**Hand-over note: visit to a robot hire firm**

The customer rents handling machines to pipe shops, a few months at a time. Operators change with every hire, and nobody is gentle. He wants a floor-mounted six-axis handling arm with a double pneumatic gripper. It lifts raw pipes from a pallet, swaps them at a machine for finished ones and lays those on a belt.

What he needs:
- 120 kg payload, gripper included, at 2,900 mm reach to the wrist centre.
- Top speeds, axes 1 to 6: 100, 90, 100, 160, 160 and 240°/s.
- Pipes of 140 to 170 mm diameter, 35 kg each, held level, one in each gripper. Grip along the pipe at least twice its weight.
- No dropped pipe after a power cut or a burst hose.
- Pipes placed within ±1 mm at full reach.
- At least 300° of swing about the base.
- Whatever stands on the hall floor fits a 1.6 m square. Drilling the concrete is allowed.
- At most 2,000 kg complete, for the hirers' 2 t cranes.
- Running into an end stop costs a cheap replacement piece, never a main housing.
- Any motor changed on site without taking a joint apart.
- Halls of 5 to 40 °C, with grinding dust and coolant drips.

It must accept hirers' own tools on an ISO 9409-1-125-6-M10 flange. Supply is 400 V three-phase and air at 6 bar. The control cabinet is a separate order.

We expect 100 a year. Making cost should stay near €45,000 without the cabinet.

We build industrial machinery, with our own machining, sheet-metal, welding and assembly shops. Outside suppliers cover moulding, foundry work, forging, gear cutting, heat treatment, rubber goods, coatings and catalogue drive parts.

# The design

## What the reach costs at each joint

The payload's centre lies 490 mm beyond the wrist centre. With the links level, it hangs 2.91 m from the shoulder: 120 × 9.81 × 2.91 = 3,430 Nm. With the links' own weight I estimate 9,200 Nm there.

Links of 1,125 mm and √(1,250² + 340²) = 1,295 mm, on a shoulder 485 mm out, give the reach. The lower arm stops at 85° forward, so the wrist centre gets to 485 + 1,121 + 1,295 = 2,901 mm.

## Standing on a hirer's floor

About the base axis the moment is 9,200 + 560 kg × 9.81 × 0.485 = 11,900 Nm. A free-standing 1.4 m plate resists with 1,505 × 9.81 × 0.7 = 10,300 Nm, so it would tip while standing still. A safety factor of 1.5 would need a 25 mm plate about 2 m square, and the limit is 1.6 m. I anchor a 1,400 mm plate at eight places. Four of them lie under the base, so the plate is anchored before the robot is bolted on. Their pull in an emergency stop, and the concrete it needs, have to be worked out.

## Holding up the shoulder

| Option | Result |
|---|---|
| Drive alone | 9,200 Nm against 5,000 rated: too little |
| Counterweight 0.6 m behind the axis, for 5,300 Nm | about 900 kg more: over 2,000 kg |
| Gas-loaded cylinder | about 30 kg; chosen |

The cylinder's 50 mm bore and 32 mm rod leave 1,159 mm². At 85° forward the gas stands near 17.6 MPa, so it pulls 20.4 kN on a 259 mm lever: 5,300 Nm. Quick moves warm the gas and raise the pull to about 23 kN, which the pins and castings must carry. The drive keeps 3,900 Nm. If gas leaks, a pressure switch stops the arm, and the motor's brake holds 72 × 177 = 12,700 Nm.

This lets axes 1 to 3 share one motor type, and axes 1 and 2 one reducer, which serves the cost aim.

## Cables through the joints, and play ahead of the reducer

A motor on the joint's axis would push the cables outside, where hirers snag them. I put each large motor beside its axis, with a spur stage into a hollow cycloidal reducer. The harness passes through a 90 mm bore.

The spur stage's 0.25 mm of play sits ahead of the 47:1 reducer. At the load it shows as 0.25 / 122.5 / 47 × 3,390 = 0.15 mm. Behind the reducer it would be 6.9 mm. The flanks can therefore stay as hardened, unground.

## Wrist motors behind the elbow

Three 10 kg motors at the wrist would hang 1.24 m further out than behind the elbow. That adds 30 × 9.81 × 1.24 = 365 Nm at both shoulder and elbow, and axis 3 has only 900 Nm in hand. I put them behind the elbow and drive the wrist through three nested shafts. The price is more gears and a long inner shaft. I estimate that it whirls at 3,200 rpm, against 1,880 in use.

| Axis | Needs, Nm | Rated / peak, Nm | Motor × ratio, Nm | Speed at 3,000 rpm |
|---|---|---|---|---|
| 1 | acceleration | 4,000 / 10,000 | 35 × 177 = 6,200 | 102°/s |
| 2 | 3,900 | 5,000 / 12,000 | 35 × 177 = 6,200 | 102°/s |
| 3 | about 3,100 | 4,000 / 10,000 | 35 × 180 = 6,300 | 100°/s |
| 4 | 577 + fork | 700 / 1,700 | 9.5 × 107 = 1,020 | 168°/s |
| 5 | 577 + fork | 700 / 1,700 | 9.5 × 111 = 1,060 | 161°/s |
| 6 | 64, one pipe off centre | 400 / 1,000 | 9.5 × 74 = 700 | 244°/s |

Products are before losses. The reducers' own bearings carry the joints, helped on axis 5 by a ball bearing in the fork's other cheek. On axis 1 the worst of twelve M16 output screws sees 4 × 11,900 / (12 × 0.29) = 13.7 kN, which is small for M16. The supplier must confirm the bearings' tilting capacity.

## Two pipes in one hand

Back-to-back grippers would need a half turn at the machine. Set at 90° to each other, they swap with a quarter swing of axis 5 and a short move of the arm: 90 / 160 = 0.56 s plus ramps. Two pipes and the 20 kg hand make 90 kg.

A sliding parallel jaw has guides that collect grinding dust, so I use a jaw swinging on a pin against a fixed one. A 63 mm cylinder gives 1,870 N at 6 bar on a 62 mm tail, about 110 Nm, or 1,000 N at the pads. I estimate 2,240 N over all seats. At a friction of 0.5 that holds 1,100 N along the pipe, against its 343 N weight.

A check valve on each cylinder shuts in the gripping air, and the control valves stay put without power.

## Pieces and processes at 100 a year

Welded housings would need jigs, stress relief and many seams round the oil rooms. Die-casting tools don't pay at this number. Sand patterns do.

| Pieces | Material | Process | What it asks |
|---|---|---|---|
| Base, turret, lower arm | Ductile iron | Sand casting, milling | 1.2° draft, 4 mm stock |
| Elbow and wrist housings, fork | Aluminium A356 | Sand casting, milling | The same, and deep threads |
| Forearm | Mild steel S235 | Turned ends welded to pipe | Front seat finished after welding |
| Gears, pinions | 16MnCr5 | Hobbing, case-hardening | Ground seats |
| Shafts, balancer and idler pins | 42CrMo4 | Turned or sawn, then ground | Keys, end screws |
| Cable tubes | C45 | Turning | Hardened seal track |
| Floor plate, brackets | Mild steel S235 | Laser; brackets bent | Jig-drilled threads |
| Gripper frames, palms | Aluminium 6061-T6 | Laser, drilling | Flat outlines |
| Fingers | S355 | Laser, tapping | One thickness |
| Pads and facings | Brass, rubber | Laser; die cutting | Renewable by two screws |

Iron castings stay near the base; aluminium ones start at the elbow, where each kilogram costs 11 Nm at the shoulder.

Bought: motors, reducers, balancer, mitre gears, bearings, seals, air cylinders and valves.

## Harness and hoses

Clips on each side of a joint keep twist away from the plugs. Axis 1 twists the harness 170° over 560 mm; torsion cable for 360° a metre allows 200°. Four air hoses and the sensor cable run outside in one free loop from elbow to hand. With this hand, that loop limits axes 4 and 6 to a quarter turn each way.

## End stops for rough hands

At full speed and reach, axis 1 carries about ½ × 2,900 × 1.75² = 4.4 kJ. A rigid stop would pass the blow to the castings. I use a soft 45 mm steel pin that meets rubber buffers and bends. Axes 2 and 3 have cast ribs and lugs with renewable buffers.

## Building it and opening it again

1. Fit seals, then reducers with their centre gears and cable tubes; join base and turret.
2. Fit motors 1 and 2, the lower arm and the balancer, then charge the balancer.
3. Add the elbow and motor 3.
4. Fit shafts, forearm, reducer 4 and wrist housing while the shafts' rear ends are open; then the wrist motors.
5. Add fork, reducers 5 and 6, and the hand.
6. Draw in the harness, close the covers, fill oil and grease.

Each motor leaves with its pinion. The wrist gears grow toward the front, so every pinion passes the other wheels. Four M8 screws hold the hand; its hoses and sensor cable must be freed too.

## Check against the brief

- **Payload and reach:** 2,901 mm, met; 120 kg is within the rated torques.
- **Speeds:** met, but lifting full load at full reach relies on short overload. At 90°/s the motor of axis 2 gives about 3,500 Nm continuously, against 3,900. Its whole travel lasts only 145 / 90 = 1.6 s, though, and 3,900 / 177 = 22 Nm plus losses stays under the 35 Nm that its winding is rated for. Axis 3 has no margin there, and axes 4 and 5 have little after losses. How warm the motors get when such lifts follow each other is to be tested. With all wrist axes at top speed together, the controller trims about 1%.
- **Pipes:** the jaws open to 177 mm; met. Grip is three times the weight by estimate, at a friction of 0.5; twice needs 2 × 343 / 2,240 = 0.31. Coolant may leave less, which is to be tested and would call for larger cylinders. With axes 4 and 6 at zero the pipes lie level along axis 5, and a swap keeps them so. How far off its middle one may be gripped has to be worked out from its length, which the customer must give.
- **Power cut, burst hose:** missed over a long halt. The check valves hold the pipes at first; how long the shut-in air holds is to be tested. Since it leaks away in time, each cylinder needs a spring-applied rod clamp, which lengthens the hand. The clamp's room beside the clevis has to be worked out, and the longer hand's frames and weight with it.
- **±1 mm:** not shown. Axis 1's first-stage play takes 0.15 mm, and the other axes add to it. An arcminute in its reducer takes 3,390 × 0.00029 = 1 mm, and from 5 to 40 °C the links grow 2,420 × 0.000012 × 35 = 1 mm. Limits for reducer play and a correction for heat have to be worked out; reducer play and bending to be tested.
- **Swing:** 340°, met.
- **Floor:** 1.4 m square, met.
- **Mass:** 1,405 kg estimated, and 15% more would still pass; to be weighed.
- **End stops:** axis 1 to be tested, since I estimate 240 MPa in the pin's seat. The iron yields near 270, and a 26 mm web round the pin would see 290 at one edge. The blow lies in the web's plane, so at 32 mm it sees 290 × 26 / 32 = 236 MPa. A pin an eighth stronger than reckoned would make its seat yield, and S355's yield strength has no upper limit, so the order must set one. Missed on axes 2 and 3 from full speed, where monitored limits must brake first. Missed on axis 5 too, since the wrist has software limits only. Axes 2, 3 and 5 need crushable steel stops that yield before the castings do; their length has to be worked out, and the lugs of axes 2 and 3 moved to keep the reach. Axis 5 must give up some of its 120° each way, since its fork meets the wrist housing's neck just beyond.
- **Motor change:** met, after draining oil on axes 2 and 3. The arm must be propped first, since each joint's brake sits in its motor. The balancer can lift an empty, folded arm off its prop, so motor 2 is changed with the lower arm upright and the forearm level. There the balancer's pull runs through the shoulder's axis and has no lever, while forearm and wrist press on the prop with about 120 × 9.81 × 0.9 = 1,060 Nm, even without the hand. If the arm can't be brought there, the balancer's gas is let off before the motor comes out.
- **Dust, coolant, temperature:** missed at the base. The arm's joints are sealed, but the jaws' bushes are open, which is to be tested, and drips can run down beside the harness into the base. They could reach the 400 V socket, so the turret needs a lid that seals round the harness. How it closes the gaps between the cables, and still lets them twist, has to be worked out. At 5 °C a balancer charged at 20 °C loses 5,300 × 15 / 293 = 270 Nm; the drive's 4,170 Nm stays under its rated 5,000. The motors' rating at 40 °C is for their supplier to confirm.
- **Tool flange, supplies:** 400 V motors and a grip reckoned at 6 bar, met. The flange has six M10 on 125 mm, but the hand's pressed dowel stands 29 mm proud and blocks a tool with its own pin: missed until that dowel slips out by hand.
- **Cost:** not costed, which must be done before release. Sand castings, shared motors and reducers, and unground flanks serve it.

The model below doesn't have the rod clamps, the crushable stops, the lid or the slip-fit dowel yet. I hold its release for these four and the sums still open.

design.py (build123d, millimetres) builds the pieces and their assembly, and ends with product, the parts list, where each made piece names the folder of its shop programs. Its other words: bodies: what moves as one, the first standing still; joins: how the copies of a body hold; joints: a tree, each at 0 in the pose drawn; loops: pins that close a linkage; couples: gears, screws, belts and cables; cables: drawn only; order: each copy with the way it comes from, and how far; show: about six seconds of the product at work; stands: false if it is held, hung or bolted down; mounted: what a wall, door or bench holds; yearly: how many are made in a year; spec: the ratings, loads, sizes and flows of such a product; drives: what moves each axis; tools: tool points with their payload. Part 1 of 6:

FILE: design.py
"""Six-axis handling arm, 120 kg at 2900 mm, with a double pneumatic gripper.

Each link has its own frame: X forward, Y to the robot's left, Z up, the origin on the link's axis.
Round pieces lie about their own Z and are given as steps (diameter, from, to[, diameter at the end]).
"""
import math
from collections import defaultdict
from contextlib import contextmanager
from functools import cache

from build123d import *


# ---------------------------------------------------------------- links and pose
SHOULDER_OUT, SHOULDER_UP = 485, 655
ARM_LENGTH = 1125
FOREARM_UP, FOREARM_LENGTH = 340, 1250
BASE_YAW = 14
POSE = {1: -BASE_YAW, 2: -26.5, 3: 22, 4: 25, 5: 44, 6: -48}
RANGE = {1: (-170, 170), 2: (-60, 85), 3: (-125, 75), 4: (-350, 350), 5: (-120, 120), 6: (-350, 350)}

# ---------------------------------------------------------------- shop practice
DRAFT = 1.2
STOCK = 4  # on cast faces that are machined
EDGE = 0.5  # lead-in chamfer
SLIP, WIDE_SLIP, RUN = 0.04, 0.06, 0.05  # off a pilot, off a pilot over 100, in a running fit
K5, PRESS, TIGHT = 0.01, 0.02, 0.04  # interference: inner rings and hubs that go on warm; outer rings, pressed hubs and dowels; pins and bushes
H5, N6, NEEDLE_PLAY = 0.005, 0.01, 0.035  # off a needle raceway, off the seat of a needle cup or a small outer ring, and over the size inside the needles
G6 = 0.01  # off the seat of an inner ring that slips on
# Modules off each hobbed wheel's teeth, whose flanks stay as hardened: of a main pair's 0.25, growth in the quench leaves 0.12 or more,
# and of a wrist pair's 0.2 it leaves 0.13. The bought mitre gears are ground, and have MITRE_BACKLASH in mm off each.
BACKLASH, MITRE_BACKLASH = 0.05, 0.04
SHIM = 1  # picked from 0.6 to 1.4, in steps of 0.02, to set a mitre gear's mesh
PIPE_THREAD = 9.73  # G1/8 and R1/8
PITCH = {3: 0.5, 4: 0.7, 5: 0.8, 6: 1, 8: 1.25, 10: 1.5, 12: 1.75, 16: 2, 20: 2.5, PIPE_THREAD: 0.907}
CLEARANCE = {3: 3.4, 4: 4.5, 5: 5.5, 6: 6.6, 8: 9, 10: 11, 12: 13.5, 16: 17.5, 20: 22}
COUNTERBORE = {5: 10, 6: 11, 8: 14, 10: 18, 12: 20, 16: 26}
HEAD = {4: 7, 5: 8.5, 6: 10, 8: 13, 10: 16, 12: 18, 16: 24, 20: 30}
CLAMP_HOLE = 9  # takes the fixture's screws
# Keys to DIN 6885: width, height, length, depth in the shaft. Hollow shafts take the low form; the shrunk-on gears of the wrist's gearbox take a light key.
KEYS = {"Key": (5, 5, 14, 3), "Mitre key": (8, 5, 18, 3.1), "Large key": (10, 8, 36, 5), "Roll key": (14, 6, 36, 4)}
KEYWAY_RISE = {5: 2.3, 6: 2.8, 8: 2, 10: 3.3, 14: 2.1}  # in the hub, by the key's width
SNAP_RING, RING_PLAY = (29.2, 1.5, 2.3), 0.1  # SW 30: groove, thickness, width; and its play in the groove
GEAR_RING_D, BORE_RING_D = 46, 56.2  # the grooves of SW 47 and SB 55, which have the same section
END_WASHERS = {8: (9, 28, 3), 12: (13.5, 44, 4)}  # ISO 7094
SUNK_WASHER, END_GAP = (18, 3), 0.5  # countersunk for M4; a shaft's end stays so far short of the hub or ring that the washer clamps
DOWEL, HUB_DOWEL, FOOT_DOWEL = (8, 20), (12, 30), (16, 40)  # each stands half out of its press seat
SLOT_PLAY, SLOT_TRAVEL = 0.03, 1  # of a dowel that only clocks: across its slot, and each way along it
ZERO_HOLE = (4, 8)  # a pair at each joint: the mastering gauge's two pins enter when the axis stands at 0
GREASE_PLUG = 8  # length, DIN 906
PLUG_THREAD, PLUG_PITCH, PLUG_SEAT_D = 16, 1.5, 25  # oil plugs DIN 908
M4_COUNTERSINK = 9  # ISO 10642


def polar(radius, angle):
    return radius * math.cos(math.radians(angle)), radius * math.sin(math.radians(angle))


def ring(diameter, count, start=0, centre=(0, 0)):
    """Evenly spaced places on a circle."""
    spots = [polar(diameter / 2, start + 360 * k / count) for k in range(count)]
    return [(centre[0] + x, centre[1] + y) for x, y in spots]


def mirrored(spots):
    """The places and their images across the first axis."""
    return [*spots, *((u, -v) for u, v in reversed(spots) if v)]


# ---------------------------------------------------------------- floor plate and base
PLATE_SIDE, PLATE_THICK, PLATE_CORNER = 1400, 25, 20
ANCHOR_HOLE_D = 26  # at the corners, and under the base just inside each foot
ANCHOR_HOLES = [(x, y) for x in (-620, 620) for y in (-620, 620)] + ring(450, 4, 45)
BASE_FOOT_D, BASE_TOP_D, BASE_TOP, BASE_WALL, BASE_CEILING = 562, 454, 191, 13, 155
FOOT_REACH, FOOT_WIDTH, FOOT_HEIGHT, FOOT_SEAT, FOOT_SEAT_D = 365, 160, 40, 37, 42
FOOT_ANGLES = (45, 135, 225, 315)
FOOT_BOLT_D, FOOT_BOLT_SPREAD = 660, 8
FOOT_BOLTS = [polar(FOOT_BOLT_D / 2, a + s * FOOT_BOLT_SPREAD) for a in FOOT_ANGLES for s in (-1, 1)]
FOOT_EYES, FOOT_EYE_THREAD = [polar(FOOT_BOLT_D / 2, a) for a in FOOT_ANGLES], 20  # four eye bolts here lift the folded robot
FOOT_DOWELS = ring(584, 2, FOOT_ANGLES[0])
BOX_REAR, BOX_WIDTH, BOX_TOP = -335, 240, 178
PANEL_SIZE, PANEL_OPENING, PANEL_UP, PANEL_THICK = (228, 164), (192, 128), 89, 3
GASKET, GASKET_WASHER = 2.5, (6.4, 12, 1.6)  # foam, squeezed to the thickness of the washers that lie in it
PANEL_SCREWS = [(u, v) for u in (-105, 0, 105) for v in (-73, 73)]
POWER_SOCKET_AT, SIGNAL_SOCKET_AT, AIR_INLET_AT, BATTERY_AT = (-28, -37), (69, -35), (-80, 38), (80, 38)
SOCKET_THREAD, AIR_INLET_THREAD, BATTERY_THREAD, BATTERY_SUNK = 40, 16, 20, 50
POWER_FLANGE, POWER_HOUSING, POWER_CUTOUT = (140, 43, 4), (117, 43, 29), (112, 35)  # bulkhead housing of size 24 B
POWER_SCREWS = [(u, v) for u in (-65, 65) for v in (-16, 16)]
BOARD_SIZE, BOARD_THICK, BOARD_UP, BOARD_STANDOFF = (124, 52), 1.6, 34, 6
BOARD_HOLES = [(u, v) for u in (-57, 0, 57) for v in (-21, 21)]
BUTTONS = [(u, 15) for u in (-40, -24, -8, 8, 24, 40)]
BRAKE_PLUGS, SUPPLY_PLUG = [(u, -14) for u, _ in BUTTONS], (-54, -8)
BUTTON_HOLE, STANDOFF_HOLE, MEMBRANE = 10, 4.2, (130, 56, 0.5)  # the buttons end 1 under the membrane
EARTH_THREAD, EARTH_LUG, EARTH_ON_PANEL, EARTH_ON_BASE, EARTH_ON_ARM = 8, (15, 1, 20), (80, 2), (-180, 0), (112, 0)
EARTH_SPOT, TOOTHED_WASHER = 1.5, (8.4, 15, 1.6)  # depth of the bare spot face on a casting; DIN 6798
# The stop pin of axis 1 stays elastic at the drive's peak torque (250 MPa). Struck at full speed, reach and load, it takes the 4.4 kJ
# by bending 40 degrees under 100 kN (240 MPa in its seat, 236 in the webs round it), and is renewed.
STOP_RADIUS, STOP_PIN_D, STOP_PIN_LENGTH, STOP_PIN_SUNK = 310, 45, 166, 80
STOP_LUG_HALF, STOP_LUG_TOP, STOP_LUG_FROM = 18, 230, 256
BUFFER_SIZES, BUFFER_STUD = {"Base": (30, 10, 8), "Shoulder": (50, 15, 10), "Elbow": (40, 15, 10)}, 12  # diameter, length and thread
OVERRUN = 1  # degrees from the controller's limit to the buffers of axes 2 and 3

# ---------------------------------------------------------------- main drives, axes 1 to 3
# Z runs from the housing's flange face into the housing, X toward the motor.
MAIN_MODULE, MAIN_PINION_TEETH = 2.5, 26
LARGE = dict(flange=480, pilot=420, case_screws=ring(452, 20, 9), output=350, output_screws=ring(290, 12, 15),
             teeth=98, ratio=47, shift=0, wall=140, tube=150, cord=3, kg=(52, 68, 5))
SMALL = dict(flange=410, pilot=350, case_screws=ring(382, 16, 11.25), output=290, output_screws=ring(240, 12, 15),
             teeth=114, ratio=41, shift=38, wall=184, tube=188, cord=3, kg=(32, 42, 5))
for size in (LARGE, SMALL):
    size["offset"] = MAIN_MODULE * (size["teeth"] + MAIN_PINION_TEETH) / 2
    size["dowel"] = (math.hypot(*size["output_screws"][0]), 0)
DRAIN_ANGLE, DRAIN_D, DRAIN_UP = 120, 8, 169  # through the large reducer's output and the base's top
DRAIN_SEAL = dict(pilot=DRAIN_D, cord=2)
DRAIN_AT = polar(LARGE["dowel"][0], DRAIN_ANGLE)
CASE_FLANGE, CASE_FRONT, OUTPUT_FACE, CASE_END, PILOT_LAND = 30, -50, -60, 64, 22
OUTPUT_RECESS, OUTPUT_HEADS, RELIEF_D, RELIEF_DEPTH, TUBE_WAY_D = 6, 27, 196, 10, 150
HUB_CLAMP_HOLES = ring(174, 4, 45)
GEAR_FROM, GEAR_TO, GEAR_BORE, GEAR_SPIGOT = 78, 103, 106, 130
GEAR_SCREWS, INPUT_FLANGE_D = ring(178, 6, 30), 198  # screws and driver pass the gear's bearing
CENTRE_BEARING, CENTRE_BEARING_AT = (120, 150, 16), 112  # 61824
SEAL, SEAL_AT = (100, 125, 12), 131  # it runs on a hardened and plunge-ground track
MOTOR_FACE, MOTOR_PAD_D, MOTOR_PILOT_DEPTH, CENTRE_BOSS_D, CENTRE_RIM_D = 162, 250, 14, 200, 156
TUBE_D, TUBE_BORE, TUBE_FLANGE_D, TUBE_FLANGE = 100, 90, 140, 8
TUBE_SCREWS, TUBE_SEAL = ring(122, 4, 0), dict(pilot=TUBE_D, cord=2)
SMALL_PLUG, LARGE_PLUG, PLUG_UP = 23, 40, 46  # M23 and M40 motor connectors
PLUG_OUT, PLUG_NAME = {SMALL_PLUG: 52, LARGE_PLUG: 69}, {SMALL_PLUG: "Motor plug", LARGE_PLUG: "Power plug"}
BIG_MOTOR = dict(side=180, flange=16, body=215, length=292, pilot=114.3, spigot=3, circle=200, screw=12, shaft=35, shoulder=5, end_screw=12,
                 reach=79, key=(10, 3), ring=122, cord=3, kg=(19, 7), plugs=(LARGE_PLUG, SMALL_PLUG), socket=140)
WRIST_MOTOR = dict(side=130, flange=11, body=180, length=240, pilot=110, spigot=5, circle=145, screw=8, shaft=22, shoulder=7, end_screw=8,
                   reach=55, key=(6, 2.5), ring=115, cord=3, kg=(7.5, 2.5), plugs=(SMALL_PLUG, SMALL_PLUG), socket=78)
# A pinion's Z runs from the motor's shoulder, against which a screw in the shaft's end draws it.
MAIN_PINION = dict(module=MAIN_MODULE, teeth=MAIN_PINION_TEETH, span=(53, 80), hub=56, nose=44, length=80, recess=5, motor=BIG_MOTOR)
PINION_SEAT, PINION_NOSE = MOTOR_FACE - BIG_MOTOR["shoulder"], 3
MOTOR_1_ANGLE, MOTOR_2_ANGLE, MOTOR_1_FACE = 170, -70, 375
EXTENSION_FROM, EXTENSION_TO, EXTENSION_KEYS, EXTENSION_BORE, EXTENSION_D = 83, 292, (112, 271), 16, 42
EXTENSION_BEARING, EXTENSION_BEARING_AT, TOWER_FOOT = (35, 72, 17), PINION_SEAT, 134  # 6207: the pinion passes through its seat
SLEEVE_D, SLEEVE_AT = 56, 250
SLEEVE_LENGTH = MOTOR_1_FACE - BIG_MOTOR["shoulder"] - SLEEVE_AT
EYE_BOLT_AT, EYE_BOLT_THREAD, TIE_BOLTS = 45, 8, ring(150, 4, 45)  # on the large motors

# ---------------------------------------------------------------- turret
SKIRT_FROM, SKIRT_TO, DRUM_RIGHT, DRUM_LEFT = 245, 382, -70, 70
DRIVE_1 = Plane((0, 0, SKIRT_FROM), (*polar(1, MOTOR_1_ANGLE), 0), (0, 0, 1))
DRIVE_2 = Plane((SHOULDER_OUT, DRUM_LEFT, SHOULDER_UP), (polar(1, MOTOR_2_ANGLE)[0], 0, polar(1, MOTOR_2_ANGLE)[1]), (0, -1, 0))
MOTOR_1_AT = polar(LARGE["offset"], MOTOR_1_ANGLE)
MOTOR_2_AT = (SHOULDER_OUT + polar(LARGE["offset"], MOTOR_2_ANGLE)[0], SHOULDER_UP + polar(LARGE["offset"], MOTOR_2_ANGLE)[1])
TURRET_WALL = 15
NECK = [(222, 726), (222, 272), (352, 272), (530, 425), (SHOULDER_OUT, SHOULDER_UP), (322, 826)]
NECK_POCKET = [(242, 560), (242, 300), (346, 300), (396, 344), (396, 424), (312, 474)]
STOP_BOSS_D, STOP_WEB, STOP_BOSS_TOP = 84, 32, STOP_PIN_SUNK + 8  # in that pocket, round the stop pin; a level web ties its top to the walls
DECK = dict(rear=-330, front=90, right=-220, left=196, under=352, top=394)
DECK_CLAMP_HOLES = [(-280, -165), (-280, 148), (-205, -165), (-205, 148)]
LEDGE_REAR = -222  # the deck's edge runs on to the skirt from here
ANCHOR_AT, ANCHOR_BAR_D, BALANCER_Y = (-370, 663), 60, 245
CHEEK = [(-396, 655), (-333, 484), (-333, 350), (-100, 350), (-100, 502), (-240, 502), (-350, 678)]
CHEEK_SWEEP = 85  # radius between its arm and its sill
CHEEK_POCKET = [(-366, 634), (-312, 486), (-312, 388), (-80, 388), (-80, 720), (-334, 720), (-334, 640)]
CHEEK_THICK = 20
GUSSET = [(-118, 212), (-102, 217), (34, 112), (6, 108)]  # from the right cheek to the tub
TUB_SIDE = [(-130, 380), (232, 380), (232, 733), (15, 639), (-130, 540)]
TUB_PLAN = [(232, 58), (150, 100), (40, 118), (-140, 118)]
TOWER_D, TOWER_BORE, TOWER_FLANGE = 108, 80, 22
# Stops of axes 2 and 3: a rib on each of the lower arm's hubs carries the buffers, and meets a lug on the housing.
# They hold the drive's peak torque and the load's weight together (60 kN), and a blow at set-up speed on top; from full speed the controller's monitored
# limits brake first. Under 60 kN the iron bears 135 MPa at most, half its yield, and the renewable buffers 31 MPa on axis 2 and 48 on axis 3.
# "lap" is where ribs and lugs overlap across the arm, and "thick" is measured at the outer radius.
SHOULDER_STOP = dict(name="Shoulder", inner=248, outer=298, thick=48, lap=(81, 124))
ELBOW_STOP = dict(name="Elbow", inner=214, outer=249, thick=54, lap=(84, 118))
SHOULDER_LUG = dict(angle=-17, thick=52, right=-10)
NECK_LUG_SPAN, STOP_FLARE, RIB_BEVEL = 7, 8, (20, 9)  # degrees at that lug's tip, degrees by which a foot spreads; the bevel clears the tub
ELBOW_LUG_ANGLE = 46
ZERO_ANGLE = {1: 90, 2: -45, 3: 135, 4: -90, 5: 234, 6: -90}
LIFTING_THREAD = 12  # on top of the lower arm and the elbow

# ---------------------------------------------------------------- harness brackets
# The harness is clipped to a bracket on each side of axes 1 to 3. A bracket's origin lies on its seat between its screws; X points to its tongue.
HARNESS_D, CLIP_WIDTH, CLIP_BAND = {"Large": 50, "Small": 40}, 16, 2  # through axis 1, and through axes 2 and 3
BRACKET_WIDTH, BRACKET_THICK, BRACKET_SCREWS, BRACKET_THREAD = 32, 3, [(0, -8), (0, 8)], 11  # bent at a radius of one thickness
BRACKET_HEEL, BRACKET_WEB, BRACKET_UP, BRACKET_TIP = -10, 16.5, 38, 57  # stepped, where the harness runs along a wall
MOUTH_SCREWS_R, MOUTH_DEPTH = 67, 34  # angled, where it enters a cable tube
BASE_BRACKET_R, TUB_BRACKET_UP, HUB_BRACKET_R = 100, 500, 105

# ---------------------------------------------------------------- lower arm and balancer
ARM_INSIDE = DRUM_LEFT - OUTPUT_FACE - OUTPUT_RECESS
ARM_OUTSIDE, ARM_WALL, ARM_FLANGE, HUB_RIM = 312, 10, 36, 18
BEAM_RIGHT, BEAM_LEFT, BEAM_FOOT, BEAM_HEAD = 128, 300, 310, 284
HUBS = [dict(up=0, d=446, opening=330, size=LARGE), dict(up=ARM_LENGTH, d=356, opening=280, size=SMALL)]
COVER_THICK, COVER_LAP, COVER_SCREW_COUNT = 3, 28, 6
CRANK_RADIUS, CRANK_EAR_D, CRANK_EAR_WIDTH = 265, 76, 42
PIN_D, PIN_LENGTH, PIN_HEAD, PIN_WASHER = 30, 82, (42, 6), (13, 24, 2.5)
PULLER_THREAD = (16, 30)  # in the pin's head: a puller's spindle draws the pin with 26 kN, a fifth of what the thread bears
PIN_SEAT_D = PIN_D - G6 - PRESS  # the pin slips through its inner rings, and is tight in the casting only
PIVOT_BEARING = (PIN_D, 47, 18)  # NA 4906, two at each pivot
BARREL_D, BARREL_FROM, BARREL_TO, ROD_D, EYE_WIDTH = 84, 50, 470, 32, 36
BARREL_BORE, ROD_LENGTH, EYE_D, ROD_FORK, CHARGE_BAR = 50, 500, 64, 80, 135
ACCUMULATOR_D, ACCUMULATOR_AT = 152, (262, 143)
VALVE_BLOCK = (ACCUMULATOR_AT[0] + ACCUMULATOR_D / 2 + 36, 30, 36)  # its middle, length and side
PRESSURE_SWITCH = (20, 44)

# ---------------------------------------------------------------- elbow and wrist gearbox
ELBOW_RIGHT, ELBOW_LEFT, ELBOW_FRONT, ELBOW_BOTTOM, ELBOW_WALL = -120, 120, 250, -100, 13
DRIVE_3 = Plane((0, DRUM_LEFT, 0), (-1, 0, 0), (0, -1, 0))
GEARBOX_REAR, GEARBOX_FRONT, GEARBOX_COLLAR_D = 100, 226, 260
GEARBOX_PLAN = mirrored([(-131, 133), (25, 133), (163, 68)])  # across and up from the forearm's axis
FRONT_POCKET = dict(width=196, low=-80, high=185, depth=16)
MOTOR_PLATE_THICK, PINION_WAY_D = 15, 78
MOTOR_PLATE_SCREWS = mirrored([(-120, 0), (-120, 103), (12, 121), (98, 85), (152, 30)])
MOTOR_PLATE_DOWELS = mirrored([(52, 98)])
# Gear and pinion of each axis. The gears grow toward the front, so each motor pulls out with its pinion past the others.
WRIST_MODULE, WRIST_GEAR_FACE, WRIST_TEETH = 2, 16, {4: (66, 24), 5: (61, 29), 6: (55, 35)}
WRIST_OFFSET = WRIST_MODULE * sum(WRIST_TEETH[5]) / 2
WRIST_MOTOR_ANGLE = {4: 132, 5: 228, 6: 0}  # from the left, over the top
WRIST_MOTOR_AT = {axis: polar(WRIST_OFFSET, angle) for axis, angle in WRIST_MOTOR_ANGLE.items()}
THRUST_WASHER = (14.2, 35, 2.9)  # on each ground end of the middle shaft, in a gap of 3: ground to set the inner shaft's mitre gear and end float
# The inner shaft runs in two sealed needle cups at each end of the middle one. The pairs hold its ends straight: it sags 0.13 in a gap of 2.4,
# and whirls at 3200 rpm, 1.7 times its top speed of 1880.
CUP_DEPTH, CUP_RELIEF = 119, 0.04  # from the tube's end to the deep cup's shoulder, and over the cups' size between their seats
GEAR_PLANE = {6: 105, 5: 124, 4: 147}  # rear face of each shaft's gear
GEAR_SEAT = {6: 14, 5: 30, 4: 47}
WRIST_PINION_SEAT = GEARBOX_REAR - MOTOR_PLATE_THICK + WRIST_MOTOR["shoulder"]
WRIST_PINIONS = {}
for number, rear in GEAR_PLANE.items():
    span = (rear - 1 - WRIST_PINION_SEAT, rear + WRIST_GEAR_FACE + 1 - WRIST_PINION_SEAT)
    WRIST_PINIONS[number] = dict(module=WRIST_MODULE, teeth=WRIST_TEETH[number][1], span=span, hub=40, nose=30, recess=0, motor=WRIST_MOTOR,
                                 length=max(span[1], WRIST_MOTOR["reach"] - WRIST_MOTOR["shoulder"] + 1))
HOSE_CLAMPS, HOSE_CLAMP_SCREWS = [(160, 140), (178, 55), (196, -40)], (-20, 20)
HOSE_CLAMP, HOSE_CLAMP_BORE = (59, 30, 42), 21.5  # DIN 3015-1, size 4; its rubber insert is drawn as one with it

# ---------------------------------------------------------------- forearm, along X from the elbow
FOREARM_FLANGE_D, FOREARM_FLANGE, FOREARM_SCREWS = 256, 20, ring(222, 12, 15)
FOREARM_D, FOREARM_WALL, FOREARM_FROM, FOREARM_TO, SOCKET, SOCKET_D = 168, 6.5, 280, 875, 15, 182
FOREARM_CONE_D, FOREARM_DOWEL = 202, (111, 0)
TIE_MOUNT, TIE_MOUNT_AT = (40, 14, 6), 826
BELL_D, BELL_CONE, BELL_FACE, WELD_STOCK = 244, (888, 932), 975, 1
ROLL_BEARING, ROLL_BEARING_AT = (50, 72, 12), 232  # 61910
VALVE_PLATE_FROM, VALVE_PLATE_TO, VALVE_PLATE_WIDTH, VALVE_PLATE_THICK, VALVE_FLAT = 350, 664, 84, 5, 83.2
VALVE_PLATE_SCREWS, VALVE_X, VALVE_Y = (366, 620, 650), 490, 20
VALVE_SCREWS, VALVE_BODY, COIL = (-22, 22), (76, 32, 95), (62, 30, 46)
DISTRIBUTOR, DISTRIBUTOR_X, HOSE_D, LOOP_D = (20, 52, 14), -18, 8, 6

# ---------------------------------------------------------------- wrist, along X from the wrist centre
# A wrist reducer's Z runs from its housing's face toward the output.
ROLL = dict(pilot=200, sunk=35, flange=250, thick=13, front=23, output=196, face=64, case_screws=ring(224, 16, 11.25),
            output_screws=ring(176, 12, 15), dowel=(88, 0), screw=10, ratio=39, cord=2, kg=(6, 8, 1.2))
PITCH_UNIT = dict(pilot=165, sunk=30, flange=200, thick=16, front=34, output=150, face=42, case_screws=ring(183, 12, 15),
                  output_screws=[polar(r, a + s) for a in (90, 210, 330) for r, fan in ((62, (-30, -10, 10, 30)), (44, (-24, 0, 24))) for s in fan],
                  screw=8, ratio=53, cord=2, kg=(4.5, 5.5, 0.6))
FLANGE_UNIT = dict(pilot=150, sunk=39, flange=184, thick=16, front=27, output=130, face=35, case_screws=ring(168, 16, 11.25),
                   output_screws=ring(98, 8, 22.5), dowel=(49, 0), screw=8, ratio=47, cord=2, kg=(3.4, 4.4, 0.25))
COLLAR_D, COLLAR_LENGTH, COLLAR_SEAT = 256, 42, 20
ROLL_FACE = BELL_FACE + ROLL["face"] - FOREARM_LENGTH
NECK_FLANGE_D, NECK_FLANGE, NECK_RECESS, NECK_D, NECK_BORE = 210, 14, 4, 152, 120
BARREL_WRIST_D, WRIST_RIGHT, WRIST_LEFT = 216, -92, 70
WRIST_ROOM_LEFT = 50  # this wall stays as cast, 3 clear of the large mitre gear's tips
SLEEVE_FLANGE_D, SLEEVE_FLANGE, SLEEVE_SCREWS, OUTPUT_BORE = 110, 10, ring(92, 6, 0), 50
MITRE_BEARING = (30, 55, 13)  # 6006
# Mitre gears, from the apex: "back" is the shoulder behind the shim.
BIG_MITRE = dict(module=3, teeth=30, face=15, back=61, front=41, hub=46, bore=30, key=8, shim=(30.1, 37, SHIM))
SMALL_MITRE = dict(module=2.5, teeth=20, face=9, back=35, front=18, hub=26, bore=14, key=5, shim=(14.1, 26, SHIM))
MITRES = {"Large": BIG_MITRE, "Small": SMALL_MITRE}
# With the cup's seat and the hub over it closing the bore, 0.017 to 0.06 of play is left at the needles.
NEEDLES = {5: (30, 37, 12), 6: (14, 20, 14)}  # HK 3012 and HK 1414 RS
SHAFT_STOCK = {4: (55, 35), 5: (30.16, 19.05), 6: (14.29, 0)}  # outside and bore; the middle tube is 1 3/16 by 3/4 inch, the bar 9/16
ROLL_SHAFT_END, ROLL_SHAFT_SEAT, ROLL_SHAFT_D = 960, 44, 48
SHAFT_EDGE = 0.3  # lead-in on the nested shafts
RING_END = 4  # by which a seat runs on for a snap ring
CROSS_BEARING, CARTRIDGE_D, CARTRIDGE_TO, SECOND_CROSS = (20, 42, 12), 56, 103, 152  # 6004
CROSS_COLLAR_D, CROSS_FLOAT = 25, 0.1  # between a cross shaft's inner rings, and its end float between the outer rings' shoulders
TRUNNION_BEARING, TRUNNION_FLANGE_D, TRUNNION_SCREWS = (60, 95, 18), 94, ring(80, 6, 30)  # 6012
TRUNNION_FLANGE, TRUNNION_PILOT, TRUNNION_BEARING_AT = 6, WRIST_LEFT - WRIST_ROOM_LEFT + 1, 82
CARTRIDGE_FLANGE_D, CARTRIDGE_SEAT, CARTRIDGE_PILOT, CARTRIDGE_SCREWS = 82, 92, 42, ring(69, 4, 45)
CHEEK_GEAR_TEETH, CHEEK_GEAR_FROM, CHEEK_GEAR_TO, IDLER_BEARING = 38, 106, 120, (12, 32, 10)  # 6201
FORK_RIGHT, FORK_GAP, FORK_LEFT, FORK_POCKET_FLOOR = -130, (-96, 79), 124, 102
DISC_D, DISC_THICK, DISC_RECESS, DISC_SCREWS, DISC_DOWELS = 274, 20, 4, ring(244, 10, 0), ring(244, 2, 90)
FORK_RING_BORE, FORK_PLATE, FORK_PLATE_HALF, FORK_NOSE_D, FORK_FACE = 208, (158, 188), 102, 194, 229
CHEEK_ENDS = (148, 126)  # diameters round axis 5 and round the second cross shaft
CHEEK_SCREWS = mirrored([(-62, 0), (-22, 58), (76, 56), (168, 51), (206, 0)])
CHEEK_COVER_THICK, CHEEK_PLUGS = 5, [(38, 36), (114, -33)]
DISC_MARK = (0, 90)  # the side disc's zero mark, in line with its dowels
DISC_PLUG_AT, DISC_PLUG_SUNK = PITCH_UNIT["case_screws"][2], 3  # a key reaches the screws of reducer 5 through it
TOOL_FLANGE_D, TOOL_FLANGE, ISO_SCREWS, ISO_DOWEL, ISO_CENTRING = 160, 20, ring(125, 6), (0, 62.5), 80  # ISO 9409-1-125-6-M10
ADAPTER, ADAPTER_SUNK, ADAPTER_SPIGOT, TOOL_FLANGE_SKIRT = 16, 10.5, 40, 4
TOOL_FACE = FORK_FACE + FLANGE_UNIT["face"] + TOOL_FLANGE

# ---------------------------------------------------------------- gripper
# In a gripper's own frame X points out of the palm, Y along it toward the fixed jaw, Z across.
HAND_PLATE, HAND_PLATE_LENGTH, HAND_PLATE_ROUND = 15, 240, TOOL_FLANGE_D
HAND_SCREWS = [polar(70, angle) for angle in (30, 150, 210, 330)]  # beside the frames, so that the hand comes off whole
GRIPPER_ANGLE, GRIPPER_ORIGIN = 45, (88, 60)
FRAME_GAP, FRAME_THICK, BACK_BAR, FRONT_BAR = 80, 12, (-10, 14), 12
FRAME_PAD, FRAME_SCREWS, HOSE_EYE = (90, 120), (98, 112), (-97, 26)
OUTER_POST, INNER_POST = (68, 84), (-38, -20)
PALM_BACK, PALM_THICK, PALM_FROM, PALM_TO, PALM_LUG, PALM_WIDTH = 112, 20, -88, 96, 59, 110
PALM_SCREWS, PALM_SUNK = (-29, 76), 6.5  # the pair in the throat is sunk, and so are the fingers' screws
PALM_PADS = [(-34, -29), (-34, 29)]  # the pipe's seat in the throat
PIVOT, TAIL_LENGTH, JAW_OPEN, JAW_PIN = (122, -108), 62, 15, 10
CYLINDER_X, CYLINDER_SIDE, CYLINDER_FROM, CYLINDER_LENGTH, STROKE = 62, 76, -22, 84, 35  # ISO 21287, 63 bore
CYLINDER_SCREWS = [(u, v) for u in (-28.25, 28.25) for v in (-28.25, 28.25)]
CYLINDER_PORTS, WALL_THICK, WALL_SCREWS = (10, CYLINDER_LENGTH - 10), 12, (-12, 12)
LINK_LENGTH, LINK_END_D, LINK_THICK, CLEVIS_D, BUSH = 40, 22, 12, 24, (12, 15)
ROD_OUT, ROD_THREAD = 8, (10, 16)  # the retracted rod's end, and the female thread in it, to ISO 21287
CLEVIS_STUD, CLEVIS_RELIEF = 14, (7.7, 3)
JAW_AXLE = JAW_PIN - 0.02  # f7, for the wrapped bushes in their H7 seats
FINGER_THICK, FINGER_GAP, FINGER_DEPTH = 15, 60, 14
FIXED_FINGER = [(142, 49), (178, 56), (222, 59), (261, 45)]  # along the middle
SWING_FINGER = [PIVOT, (160, -135), (217, -159), (258, -156)]
FINGER_FOOT, FINGER_SCREWS = (24, 68, 19), (33, 59)
FINGER_ROOT = 6  # radius between a fixed finger and its foot, where every grip bends it most
PAD_SIZE, PAD_CORNER, PAD_SCREWS = (34, 15, 4), 2, (-9, 9)
FACING, FACING_HOLE = 2, M4_COUNTERSINK + 0.5  # of polyurethane rubber, 90 Shore A, bonded on each pad
SENSOR_SLOT, SENSOR_LENGTH = (5, 1, 6.4, 4.5), 45  # a cylinder's T-slot: the neck's width and depth, the whole width and depth
SENSOR_BOX, SENSOR_BOX_AT, SENSOR_BOX_SCREWS, SENSOR_BOX_SUNK = (64, 24, 16), (0, 102), [(-26, 0), (26, 0)], 5  # between the frames' feet


# ================================================================ features
def facing(axis, at):
    """A plane square to a link's axis whose Z points along it: "+Y" has (x, -z) in it, "-Y" (x, z), "+X" (y, z), "-X" (-y, z)."""
    x_dir, z_dir = {"+X": ((0, 1, 0), (1, 0, 0)), "-X": ((0, -1, 0), (-1, 0, 0)), "+Y": ((1, 0, 0), (0, 1, 0)),
                    "-Y": ((1, 0, 0), (0, -1, 0)), "+Z": ((1, 0, 0), (0, 0, 1)), "-Z": ((1, 0, 0), (0, 0, -1))}[axis]
    return Plane(at, x_dir, z_dir)


def turned_over(plane):
    return Plane(plane.origin, plane.x_dir, -plane.z_dir)


def section(outside, inside=(), edge=EDGE):
    """Half section (radius, z) of a round piece from its steps, with the square outer corners broken."""
    def along(steps):
        return [p for d, z0, z1, *end in steps for p in ((d / 2, z0), ((end[0] if end else d) / 2, z1))]

    low, high = outside[0][1], outside[-1][2]
    hollow = along(inside)
    if not inside or inside[0][1] > low:
        hollow = [(0, low), (0, inside[0][1] if inside else high), *hollow]
    if inside and inside[-1][2] < high:
        hollow += [(0, inside[-1][2]), (0, high)]
    points = along(outside) + hollow[::-1]
    points = [p for p, before in zip(points, points[-1:] + points) if p != before]
    broken = []
    for a, b, c in zip(points[-1:] + points, points, points[1:] + points[:1]):
        into, out = Vector(b) - Vector(a), Vector(c) - Vector(b)
        if edge and b[0] and min(into.length, out.length) > 1.5 * edge and into.normalized().cross(out.normalized()).Z > 0.999:
            broken += [tuple(Vector(b) - into.normalized() * edge)[:2], tuple(Vector(b) + out.normalized() * edge)[:2]]
        else:
            broken.append(b)
    return broken


def spun(points):
    with BuildPart(mode=Mode.PRIVATE) as body:
        with BuildSketch(Plane.XZ):
            Polygon(*points, align=None)
        revolve(axis=Axis.Z)
    return body.part


def place(body, plane=Plane.XY, spots=((0, 0),), mode=Mode.ADD):
    with Locations(plane), Locations(*spots):
        add(body, mode=mode)


def turned(points, plane=Plane.XY):
    place(spun(points), plane)


def boss(plane, *steps, at=((0, 0),)):
    place(spun(section(steps, edge=0)), plane, at)


def bore(plane, *steps, at=((0, 0),)):
    place(spun(section(steps, edge=0)), plane, at, Mode.SUBTRACT)


def seat(plane, d, depth, at=((0, 0),)):
    """A pilot bore into the face on the plane, with its lead-in."""
    bore(plane, (d, -depth, -EDGE), (d, -EDGE, 0, d + 2 * EDGE), at=at)


def drilled(plane, spots, d, depth):
    """Holes into the face on the plane, ending in the drill's point."""
    bore(plane, (0, -depth - 0.18 * d, -depth, d), (d, -depth, 0), at=spots)


def screw_holes(plane, spots, thread, depth, sunk=0):
    steps = [(CLEARANCE[thread], -depth, -sunk)] + ([(COUNTERBORE[thread], -sunk, 0)] if sunk else [])
    bore(plane, *steps, at=spots)


def tapped(plane, spots, thread, depth):
    """Blind threads, drilled three pitches deeper."""
    core, end = thread - PITCH[thread], depth + 3 * PITCH[thread]
    bore(plane, (0, -end - 0.18 * core, -end, core), (core, -end, -depth), (thread, -depth, 0), at=spots)


def radial(plane, radius, angle, z):
    """A plane on a round face about the given plane's Z, pointing out of it."""
    return Plane(plane.from_local_coords((*polar(radius, angle), z)), plane.z_dir, plane.from_local_coords(polar(1, angle)) - plane.origin)


def zero_hole(plane):
    d, depth = ZERO_HOLE
    bore(plane, (0, -depth - 0.3 * d, -depth, d), (d, -depth, 1))


def dowel_seat(plane, spots, size, tight=True):
    d, length = size
    drilled(plane, spots, d - PRESS * tight, length / 2 + 2)


def dowel_slot_outline(spot, d, toward):
    along = (Vector(spot) - Vector(toward)).normalized() * SLOT_TRAVEL
    return belt(tuple(Vector(spot) - along), d + SLOT_PLAY, tuple(Vector(spot) + along), d + SLOT_PLAY)


def dowel_slot(plane, spot, d, depth, toward=(0, 0)):
    """For a dowel that only clocks. It points toward the pilot or the dowel that centres, so the distance between the two may scatter."""
    slab(dowel_slot_outline(spot, d, toward), plane, -depth, 0, Mode.SUBTRACT)


def grease_port(plane, depth, proud=2):
    """A pipe thread and the way behind it."""
    bore(plane, (PIPE_THREAD - PITCH[PIPE_THREAD], -depth, -GREASE_PLUG - 2), (PIPE_THREAD, -GREASE_PLUG - 2, proud))


def o_ring_seat(unit):
    """Bore and cord of the O-ring round a unit's pilot."""
    return unit["pilot"] + 2 * unit["cord"] - 1, unit["cord"]


def o_ring_way(unit):
    """Middle diameter, width and depth of its groove: squeezed 22%, filled to 75%."""
    bore_d, cord = o_ring_seat(unit)
    return bore_d + cord, 4 * cord / 3, 0.78 * cord


def o_ring_groove(unit, plane, at=((0, 0),)):
    d, width, depth = o_ring_way(unit)
    place(spun(section([(d + width, -depth, 0)], [(d - width, -depth, 0)], 0)), plane, at, Mode.SUBTRACT)


def shape(points, radius=0):
    """A polygon with all its corners rounded."""
    with BuildSketch(mode=Mode.PRIVATE) as outline:
        turn = sum(a[0] * b[1] - a[1] * b[0] for a, b in zip(points, points[1:] + points[:1]))
        Polygon(*(points if turn > 0 else points[::-1]), align=None)
        if radius:
            fillet(outline.vertices(), radius)
    return outline.sketch


def disc(d, at=(0, 0)):
    with BuildSketch(mode=Mode.PRIVATE) as outline:
        with Locations(at):
            Circle(d / 2)
    return outline.sketch


def oblong(x0, x1, y0, y1, radius=0):
    return shape([(x0, y0), (x1, y0), (x1, y1), (x0, y1)], radius)


def centred(length, width, radius=0):
    return oblong(-length / 2, length / 2, -width / 2, width / 2, radius)


def belt(a, da, b, db):
    """The outline round two circles."""
    way = math.degrees(math.atan2(b[1] - a[1], b[0] - a[0]))
    side = math.degrees(math.acos((da - db) / 2 / math.dist(a, b)))
    on = lambda centre, d, angle: Vector(centre) + Vector(polar(d / 2, way + angle))
    with BuildSketch(mode=Mode.PRIVATE) as outline:
        with BuildLine():
            ThreePointArc(on(a, da, side), on(a, da, 180), on(a, da, -side))
            Line(on(a, da, -side), on(b, db, -side))
            ThreePointArc(on(b, db, -side), on(b, db, 0), on(b, db, side))
            Line(on(b, db, side), on(a, da, side))
        make_face()
    return outline.sketch


def blended(*outlines, radius, less=()):
    """Outlines joined into one, with their corners rounded."""
    with BuildSketch(mode=Mode.PRIVATE) as joined:
        for outline in outlines:
            add(outline)
        for outline in less:
            add(outline, mode=Mode.SUBTRACT)
        edges, corners = joined.edges(), []
        for vertex in joined.vertices():
            ways = [e.tangent_at(k) for e in edges for k in (0, 1) if (e @ k - vertex.center()).length < 1e-4]
            if len(ways) == 2 and abs(ways[0].dot(ways[1])) < 0.98:
                corners.append(vertex)
        if radius and corners:
            fillet(corners, radius)
    return joined.sketch


def slab(outline, plane, z0, z1, mode=Mode.ADD):
    extrude(plane.offset(z0) * outline, z1 - z0, dir=plane.z_dir, mode=mode)


def across(outline, right, left, mode=Mode.ADD):
    """An outline (x, z) drawn straight across a link."""
    slab(outline, Plane.XZ, -left, -right, mode)


def tapering(outline, height, edge=0):
    """A cast body that stands on the outline, with draft and a rounded top edge."""
    with BuildPart(mode=Mode.PRIVATE) as body:
        extrude(outline, height, dir=(0, 0, 1), taper=DRAFT)
        if edge:
            fillet(body.faces().sort_by(Axis.Z)[-1].edges(), edge)
    return body.part


def drafted(outline, right, left, edges=(0, 0), parting=0):
    """A cast body across a link from an outline (x, z), with draft both ways from the parting."""
    plane = Plane.XZ.offset(-parting)
    place(tapering(outline, parting - right, edges[0]), plane)
    if left > parting:
        place(tapering(outline, left - parting, edges[1]).mirror(Plane.XY), plane)


def cored(outline, plane, z0, z1, edge=6, mode=Mode.ADD):
    """A stretch of a core, with rounded edges for the casting's fillets."""
    with BuildPart(mode=Mode.PRIVATE) as body:
        extrude(outline, z1 - z0, dir=(0, 0, 1))
        fillet(body.faces().filter_by(Plane.XY).edges(), edge)
    place(body.part, plane.offset(z0), mode=mode)


def tooth_gaps(module, count):
    """The gaps of an involute gear, 20 degrees, that has a tooth on X: each flank is two arcs, and runs straight on inside the base circle."""
    pitch = module * count / 2
    base, root, tip = pitch * math.cos(math.radians(20)), pitch - 1.25 * module, pitch + 1.1 * module
    involute = lambda r: math.tan(a := math.acos(min(base / r, 1))) - a
    half = lambda r: math.degrees((math.pi / 2 + BACKLASH) * module / (2 * pitch) - involute(pitch) + involute(r))
    start, knee = base if base > root + 0.1 else root, pitch - 0.1 * module
    flanks = [[polar(r, side * half(r)) for r in (root, start, (start + knee) / 2, knee, (knee + tip) / 2, tip)] for side in (1, -1)]
    with BuildSketch(mode=Mode.PRIVATE) as gap:
        with BuildLine():
            for flank in flanks:
                if start > root:
                    Line(*flank[:2])
                ThreePointArc(*flank[1:4])
                ThreePointArc(*flank[3:])
            for end in (0, -1):
                Line(flanks[0][end], flanks[1][end])
        make_face()
    return Sketch([Rot(0, 0, 360 * (k + 0.5) / count) * gap.face() for k in range(count)])


def toothed(module, count, z0, z1):
    slab(tooth_gaps(module, count), Plane.XY, z0 - 1, z1 + 1, Mode.SUBTRACT)


def keyway(bore_d, z0, z1, width):
    slab(oblong(0, bore_d / 2 + KEYWAY_RISE[width], -width / 2, width / 2), Plane.XY, z0 - 1, z1 + 1, Mode.SUBTRACT)


def key_outline(middle, length, width):
    return belt((0, middle - (length - width) / 2), width, (0, middle + (length - width) / 2), width)


def keyseat(shaft_d, middle, name):
    width, _, length, sunk = KEYS[name]
    slab(key_outline(middle, length, width), Plane.YZ, shaft_d / 2 - sunk, shaft_d, Mode.SUBTRACT)


def round_piece(points):
    with BuildPart() as piece:
        turned(points)
    return piece.part


# ================================================================ castings
# Each has a skin with machining stock, the room that its cores leave, and the machined piece.
def drive_room(plane, size, lobe=True):
    """Oil room round a main reducer and its gears."""
    ceiling, bearing = size["wall"] - 16, CENTRE_BEARING_AT + size["shift"]
    land, wide, hub = size["pilot"] / 2 - STOCK, size["pilot"] / 2 + 4, CENTRE_BOSS_D / 2 - 8
    turned([(0, -STOCK), (land, -STOCK), (land, PILOT_LAND - 4), (wide, PILOT_LAND + 4), (wide, ceiling - 8), (wide - 8, ceiling),
            (hub + 8, ceiling), (hub, bearing - 4), (GEAR_BORE / 2 + 14, bearing - 4), (GEAR_BORE / 2 - STOCK, bearing + 16),
            (GEAR_BORE / 2 - STOCK, MOTOR_FACE + size["shift"] + STOCK), (0, MOTOR_FACE + size["shift"] + STOCK)], plane)
    if lobe:
        cored(disc(MOTOR_PAD_D - 36, (size["offset"], 0)) & oblong(CENTRE_BOSS_D / 2 + 20, 400, -200, 200), plane, 78, ceiling - 1)
        boss(plane, (BIG_MOTOR["pilot"] - 2 * STOCK, ceiling - 14, MOTOR_FACE + size["shift"] + STOCK), at=[(size["offset"], 0)])


def drive_seats(plane, size):
    """Pilot, threads, bearing seat and seal seat of a main drive."""
    face, bearing, seal = turned_over(plane), CENTRE_BEARING_AT + size["shift"], SEAL_AT + size["shift"]
    seat(face, size["pilot"], PILOT_LAND + 4)
    tapped(face, size["case_screws"], 12, 24)
    seat(face.offset(2 - bearing), CENTRE_BEARING[1], CENTRE_BEARING[2] + 2)
    bore(plane, (CENTRE_BOSS_D - 4, bearing - 6, bearing - 2), (GEAR_BORE, bearing - 2, bearing + CENTRE_BEARING[2]),
         (CENTRE_BEARING[1] - 10, bearing + CENTRE_BEARING[2], seal), (SEAL[1], seal, seal + SEAL[2]),
         (GEAR_BORE, seal + SEAL[2], MOTOR_FACE + size["shift"] + STOCK))


def motor_screws(motor, centre=(0, 0)):
    return ring(motor["circle"], 4, 45, centre)


def mouth_bracket_seat(plane, size):
    """On the rim of the cable way, inside the harness's bend."""
    return Plane(plane.location * Pos(0, -MOUTH_SCREWS_R, MOTOR_FACE + size["shift"]) * Rot(0, 0, 90))


def motor_seat(plane, size):
    face = plane.offset(MOTOR_FACE + size["shift"])
    slab(belt((0, 0), CENTRE_RIM_D + 10, (size["offset"], 0), MOTOR_PAD_D + 6), face, 0, 2 * STOCK, Mode.SUBTRACT)
    seat(face, BIG_MOTOR["pilot"], MOTOR_PILOT_DEPTH, [(size["offset"], 0)])
    o_ring_groove(BIG_MOTOR, face, [(size["offset"], 0)])
    tapped(face, motor_screws(BIG_MOTOR, (size["offset"], 0)), BIG_MOTOR["screw"], 22)
    tapped(mouth_bracket_seat(plane, size), BRACKET_SCREWS, 6, BRACKET_THREAD)


def hub_slot(plane, size):
    return plane, size["dowel"], HUB_DOWEL[0], HUB_DOWEL[1] / 2 + 2


def output_seat(plane, size, face_d):
    """Where a link takes a reducer's output; the plane lies on the output's face and points at the reducer."""
    bore(plane, (face_d + 8, OUTPUT_RECESS, OUTPUT_RECESS + 2 * STOCK))
    seat(plane.offset(OUTPUT_RECESS), size["output"], OUTPUT_RECESS)
    screw_holes(turned_over(plane).offset(OUTPUT_HEADS + 5), size["output_screws"], 16, 40, sunk=5)
    bore(plane, (CLAMP_HOLE, -40, 0), at=HUB_CLAMP_HOLES)
    dowel_slot(*hub_slot(plane, size))


def output_room(plane):
    boss(plane, (TUBE_WAY_D, -40, -RELIEF_DEPTH), (RELIEF_D - 4, -RELIEF_DEPTH, -RELIEF_DEPTH + 2, RELIEF_D),
         (RELIEF_D, -RELIEF_DEPTH + 2, OUTPUT_RECESS + STOCK))


def earth_point(plane):
    """A spot face that stays bare, and its thread; the plane lies on the spot face."""
    bore(plane, (COUNTERBORE[16], 0, EARTH_SPOT))
    tapped(plane, [(0, 0)], EARTH_THREAD, 18)


def stop_face(stop, centre, angle, sense):
    """A plane on the radial face of a rib or lug about a joint's axis, where the buffer meets it; it looks the way the angle rises if sense is 1."""
    x, z = polar((stop["inner"] + stop["outer"]) / 2, angle)
    ahead = polar(sense, angle + 90)
    return Plane((centre[0] + x, sum(stop["lap"]) / 2, centre[1] + z), (0, 1, 0), (ahead[0], 0, ahead[1]))


def stop_gap(stop):
    """The angle that a buffer and the overrun take up."""
    return OVERRUN + math.degrees(math.atan(2 * BUFFER_SIZES[stop["name"]][1] / (stop["inner"] + stop["outer"])))


def sector(centre, inner, outer, first, last, flare=(0, 0)):
    """Between two angles; its inner end spreads past each by `flare` degrees."""
    corners = polar(inner, first - flare[0]), polar(outer, first), polar(outer, last), polar(inner, last + flare[1])
    return shape([(centre[0] + x, centre[1] + z) for x, z in corners], 3)


def stop_span(stop):
    return math.degrees(stop["thick"] / stop["outer"])


def oil_port(plane, depth=30):
    """Spot face and thread of an oil plug; the plane lies on the spot face."""
    bore(plane, (PLUG_THREAD - PLUG_PITCH, -depth, -14), (PLUG_THREAD, -14, 0), (PLUG_SEAT_D, 0, 6))


# ---------------------------------------------------------------- base
BASE_OUTPUT = Plane.XY.offset(BASE_TOP - OUTPUT_RECESS)
SOLE, SOLE_DOWELS = turned_over(Plane.XY), [(x, -y) for x, y in FOOT_DOWELS]
FOOT_SLOT = (SOLE, SOLE_DOWELS[1], FOOT_DOWEL[0], FOOT_DOWEL[1] / 2 + 2, SOLE_DOWELS[0])
PANEL = facing("-X", (BOX_REAR, 0, PANEL_UP))
BASE_EARTH = facing("-Z", (*EARTH_ON_BASE, BASE_CEILING + EARTH_SPOT))
BASE_BRACKET = Plane((-BASE_BRACKET_R, 0, BASE_CEILING), (-1, 0, 0), (0, 0, -1))

BASE_SIDE = (BASE_TOP_D + (BASE_FOOT_D - BASE_TOP_D) * (BASE_TOP + STOCK - DRAIN_UP) / (BASE_TOP + 2 * STOCK)) / 2
BASE_DRAIN = radial(Plane.XY, BASE_SIDE, DRAIN_ANGLE, DRAIN_UP)
DRAIN_LENGTH = BASE_SIDE - LARGE["dowel"][0] + 5
BUFFERS = [facing(way, (-STOP_RADIUS, side * STOP_LUG_HALF, STOP_LUG_TOP - 23)) for way, side in (("+Y", 1), ("-Y", -1))]


@cache
def base_skin():
    floor = Plane.XY.offset(-STOCK)
    with BuildPart() as skin:
        boss(floor, (BASE_FOOT_D, 0, BASE_TOP + 2 * STOCK, BASE_TOP_D))
        foot = tapering(oblong(200, FOOT_REACH, -FOOT_WIDTH / 2, FOOT_WIDTH / 2, 30), FOOT_HEIGHT + STOCK, 5)
        place(foot, floor, [Rot(0, 0, angle) for angle in FOOT_ANGLES])
        place(tapering(oblong(BOX_REAR - 30, -150, -BOX_WIDTH / 2 - 3, BOX_WIDTH / 2 + 3), BOX_TOP + STOCK, 8), floor)
        slab(oblong(BOX_REAR - 40, BOX_REAR, -BOX_WIDTH, BOX_WIDTH), floor, -1, BASE_TOP, Mode.SUBTRACT)
        lug = oblong(BOX_REAR + 1, -STOP_LUG_FROM, -STOP_LUG_HALF - 0.6, STOP_LUG_HALF + 0.6, 4)
        place(tapering(lug, STOP_LUG_TOP - BOX_TOP + 2, 2), Plane.XY.offset(BOX_TOP - 2))
    return skin.part


@cache
def base_room():
    foot, top = BASE_FOOT_D / 2 - BASE_WALL - 1, BASE_TOP_D / 2 - BASE_WALL + 12
    with BuildPart() as room:
        turned([(0, -STOCK), (foot, -STOCK), (top, BASE_CEILING - 10), (top - 12, BASE_CEILING), (0, BASE_CEILING)])
        output_room(BASE_OUTPUT)
        slab(oblong(-PANEL_OPENING[0] / 2, PANEL_OPENING[0] / 2, -PANEL_OPENING[1] / 2, PANEL_OPENING[1] / 2, 6), PANEL, -170, 0)
    return room.part


def make_base():
    with BuildPart() as base:
        add(base_skin())
        add(base_room(), mode=Mode.SUBTRACT)
        bore(Plane.XY, (3 * FOOT_REACH, -2 * STOCK, 0))
        output_seat(BASE_OUTPUT, LARGE, BASE_TOP_D + 4)
        bore(Plane.XY, (CLEARANCE[20], 0, FOOT_SEAT), (FOOT_SEAT_D, FOOT_SEAT, FOOT_HEIGHT + 1), at=FOOT_BOLTS)
        bore(Plane.XY, (FOOT_EYE_THREAD, 0, FOOT_HEIGHT), at=FOOT_EYES)
        dowel_seat(SOLE, SOLE_DOWELS[:1], FOOT_DOWEL, tight=False)
        dowel_slot(*FOOT_SLOT)
        tapped(PANEL, PANEL_SCREWS, 6, 14)
        earth_point(BASE_EARTH)
        tapped(BASE_BRACKET, BRACKET_SCREWS, 6, BRACKET_THREAD)
        grease_port(BASE_DRAIN, DRAIN_LENGTH)
        drilled(BASE_OUTPUT, [DRAIN_AT], DRAIN_D, BASE_OUTPUT.origin.Z - DRAIN_UP)
        zero_hole(radial(Plane.XY, BASE_SIDE + 0.5, ZERO_ANGLE[1], DRAIN_UP))
        bore(BUFFERS[0], (BUFFER_SIZES["Base"][2], -2 * STOP_LUG_HALF - 1, 1))
    return base.part


# ---------------------------------------------------------------- turret
MOTOR_1 = Plane((*MOTOR_1_AT, SKIRT_FROM + MOTOR_1_FACE))
ANCHOR_FACE = facing("+Y", (ANCHOR_AT[0], BALANCER_Y - EYE_WIDTH / 2 - 1, ANCHOR_AT[1]))
ANCHOR_PIN_SUNK = PIN_LENGTH - EYE_WIDTH - 2  # the pin bottoms, and leaves the eye 1 at each side
EXTENSION_SEAT_TO = EXTENSION_BEARING_AT + EXTENSION_BEARING[2] + 9  # runs out in the cast cone that leads the bearing in
STOP_PIN = facing("-Z", (STOP_RADIUS, 0, NECK[1][1]))
TUB_BRACKET = Plane((0, TUB_PLAN[2][1] - TURRET_WALL, TUB_BRACKET_UP), (0, 0, 1), (0, -1, 0))
SHOULDER = (SHOULDER_OUT, SHOULDER_UP)
SHOULDER_AXIS, DRUM_RADIUS = facing("-Y", (SHOULDER_OUT, 0, SHOULDER_UP)), LARGE["flange"] / 2 + 2
# Axis 1 is filled through the plug in the skirt's left side until it spills, level with the top of its gears, and drains through the base;
# the plug on the right lies under the oil, and is drawn after draining to read the wear on its magnet.
# Axis 2 is filled through the breather's hole on top of the drum until it spills at the level plug in the drum's face, and drains at the bottom of
# the pinion's lobe. The two gear rooms take about 4 and 6 l, and keep 2.4 and 0.7 l of air for the 0.2 l by which warm oil grows.
OIL_LEVEL = GEAR_TO + 7
TURRET_PORTS = [facing("-Y", (0, 2 - LARGE["flange"] / 2, SKIRT_FROM + 67)), facing("+Y", (0, LARGE["flange"] / 2 - 2, SKIRT_FROM + OIL_LEVEL)),
                facing("-Z", (MOTOR_2_AT[0], -30, MOTOR_2_AT[1] - MOTOR_PAD_D / 2 - 7))]
SHOULDER_BREATHER = radial(SHOULDER_AXIS, DRUM_RADIUS - 0.5, 77, 10)
SHOULDER_LEVEL = Plane(SHOULDER_AXIS.location * Pos(*polar(160, 82), -DRUM_RIGHT))
# The rib under the shoulder hub, by the angles of its faces: leaning back it meets the lug in front, leaning forward the lug on the neck.
SHOULDER_LUG_FROM = SHOULDER_LUG["angle"] - stop_span(SHOULDER_STOP | SHOULDER_LUG)
SHOULDER_RIB_TO = SHOULDER_LUG_FROM + RANGE[2][0] - stop_gap(SHOULDER_STOP)
SHOULDER_RIB_FROM = SHOULDER_RIB_TO - stop_span(SHOULDER_STOP)
NECK_LUG_TO = SHOULDER_RIB_FROM - RANGE[2][1] - stop_gap(SHOULDER_STOP)


def tub_plan(less=0):
    points = [(x, y - less) for x, y in TUB_PLAN]
    with BuildSketch(mode=Mode.PRIVATE) as plan:
        with BuildLine():
            for side in (1, -1):
                ThreePointArc(*((x, side * y) for x, y in points[:3]))
            Polyline(*mirrored(points[2:]))
            Line(*mirrored(points[:1]))
        make_face()
    return plan.sketch


def cheek_plan():
    with BuildSketch(mode=Mode.PRIVATE) as plan:
        Polygon(*CHEEK, align=None)
        corners = plan.vertices().sort_by_distance(CHEEK[5])
        fillet(corners[1:], 12)
        fillet(plan.vertices().sort_by_distance(CHEEK[5])[0], CHEEK_SWEEP)
    return plan.sketch
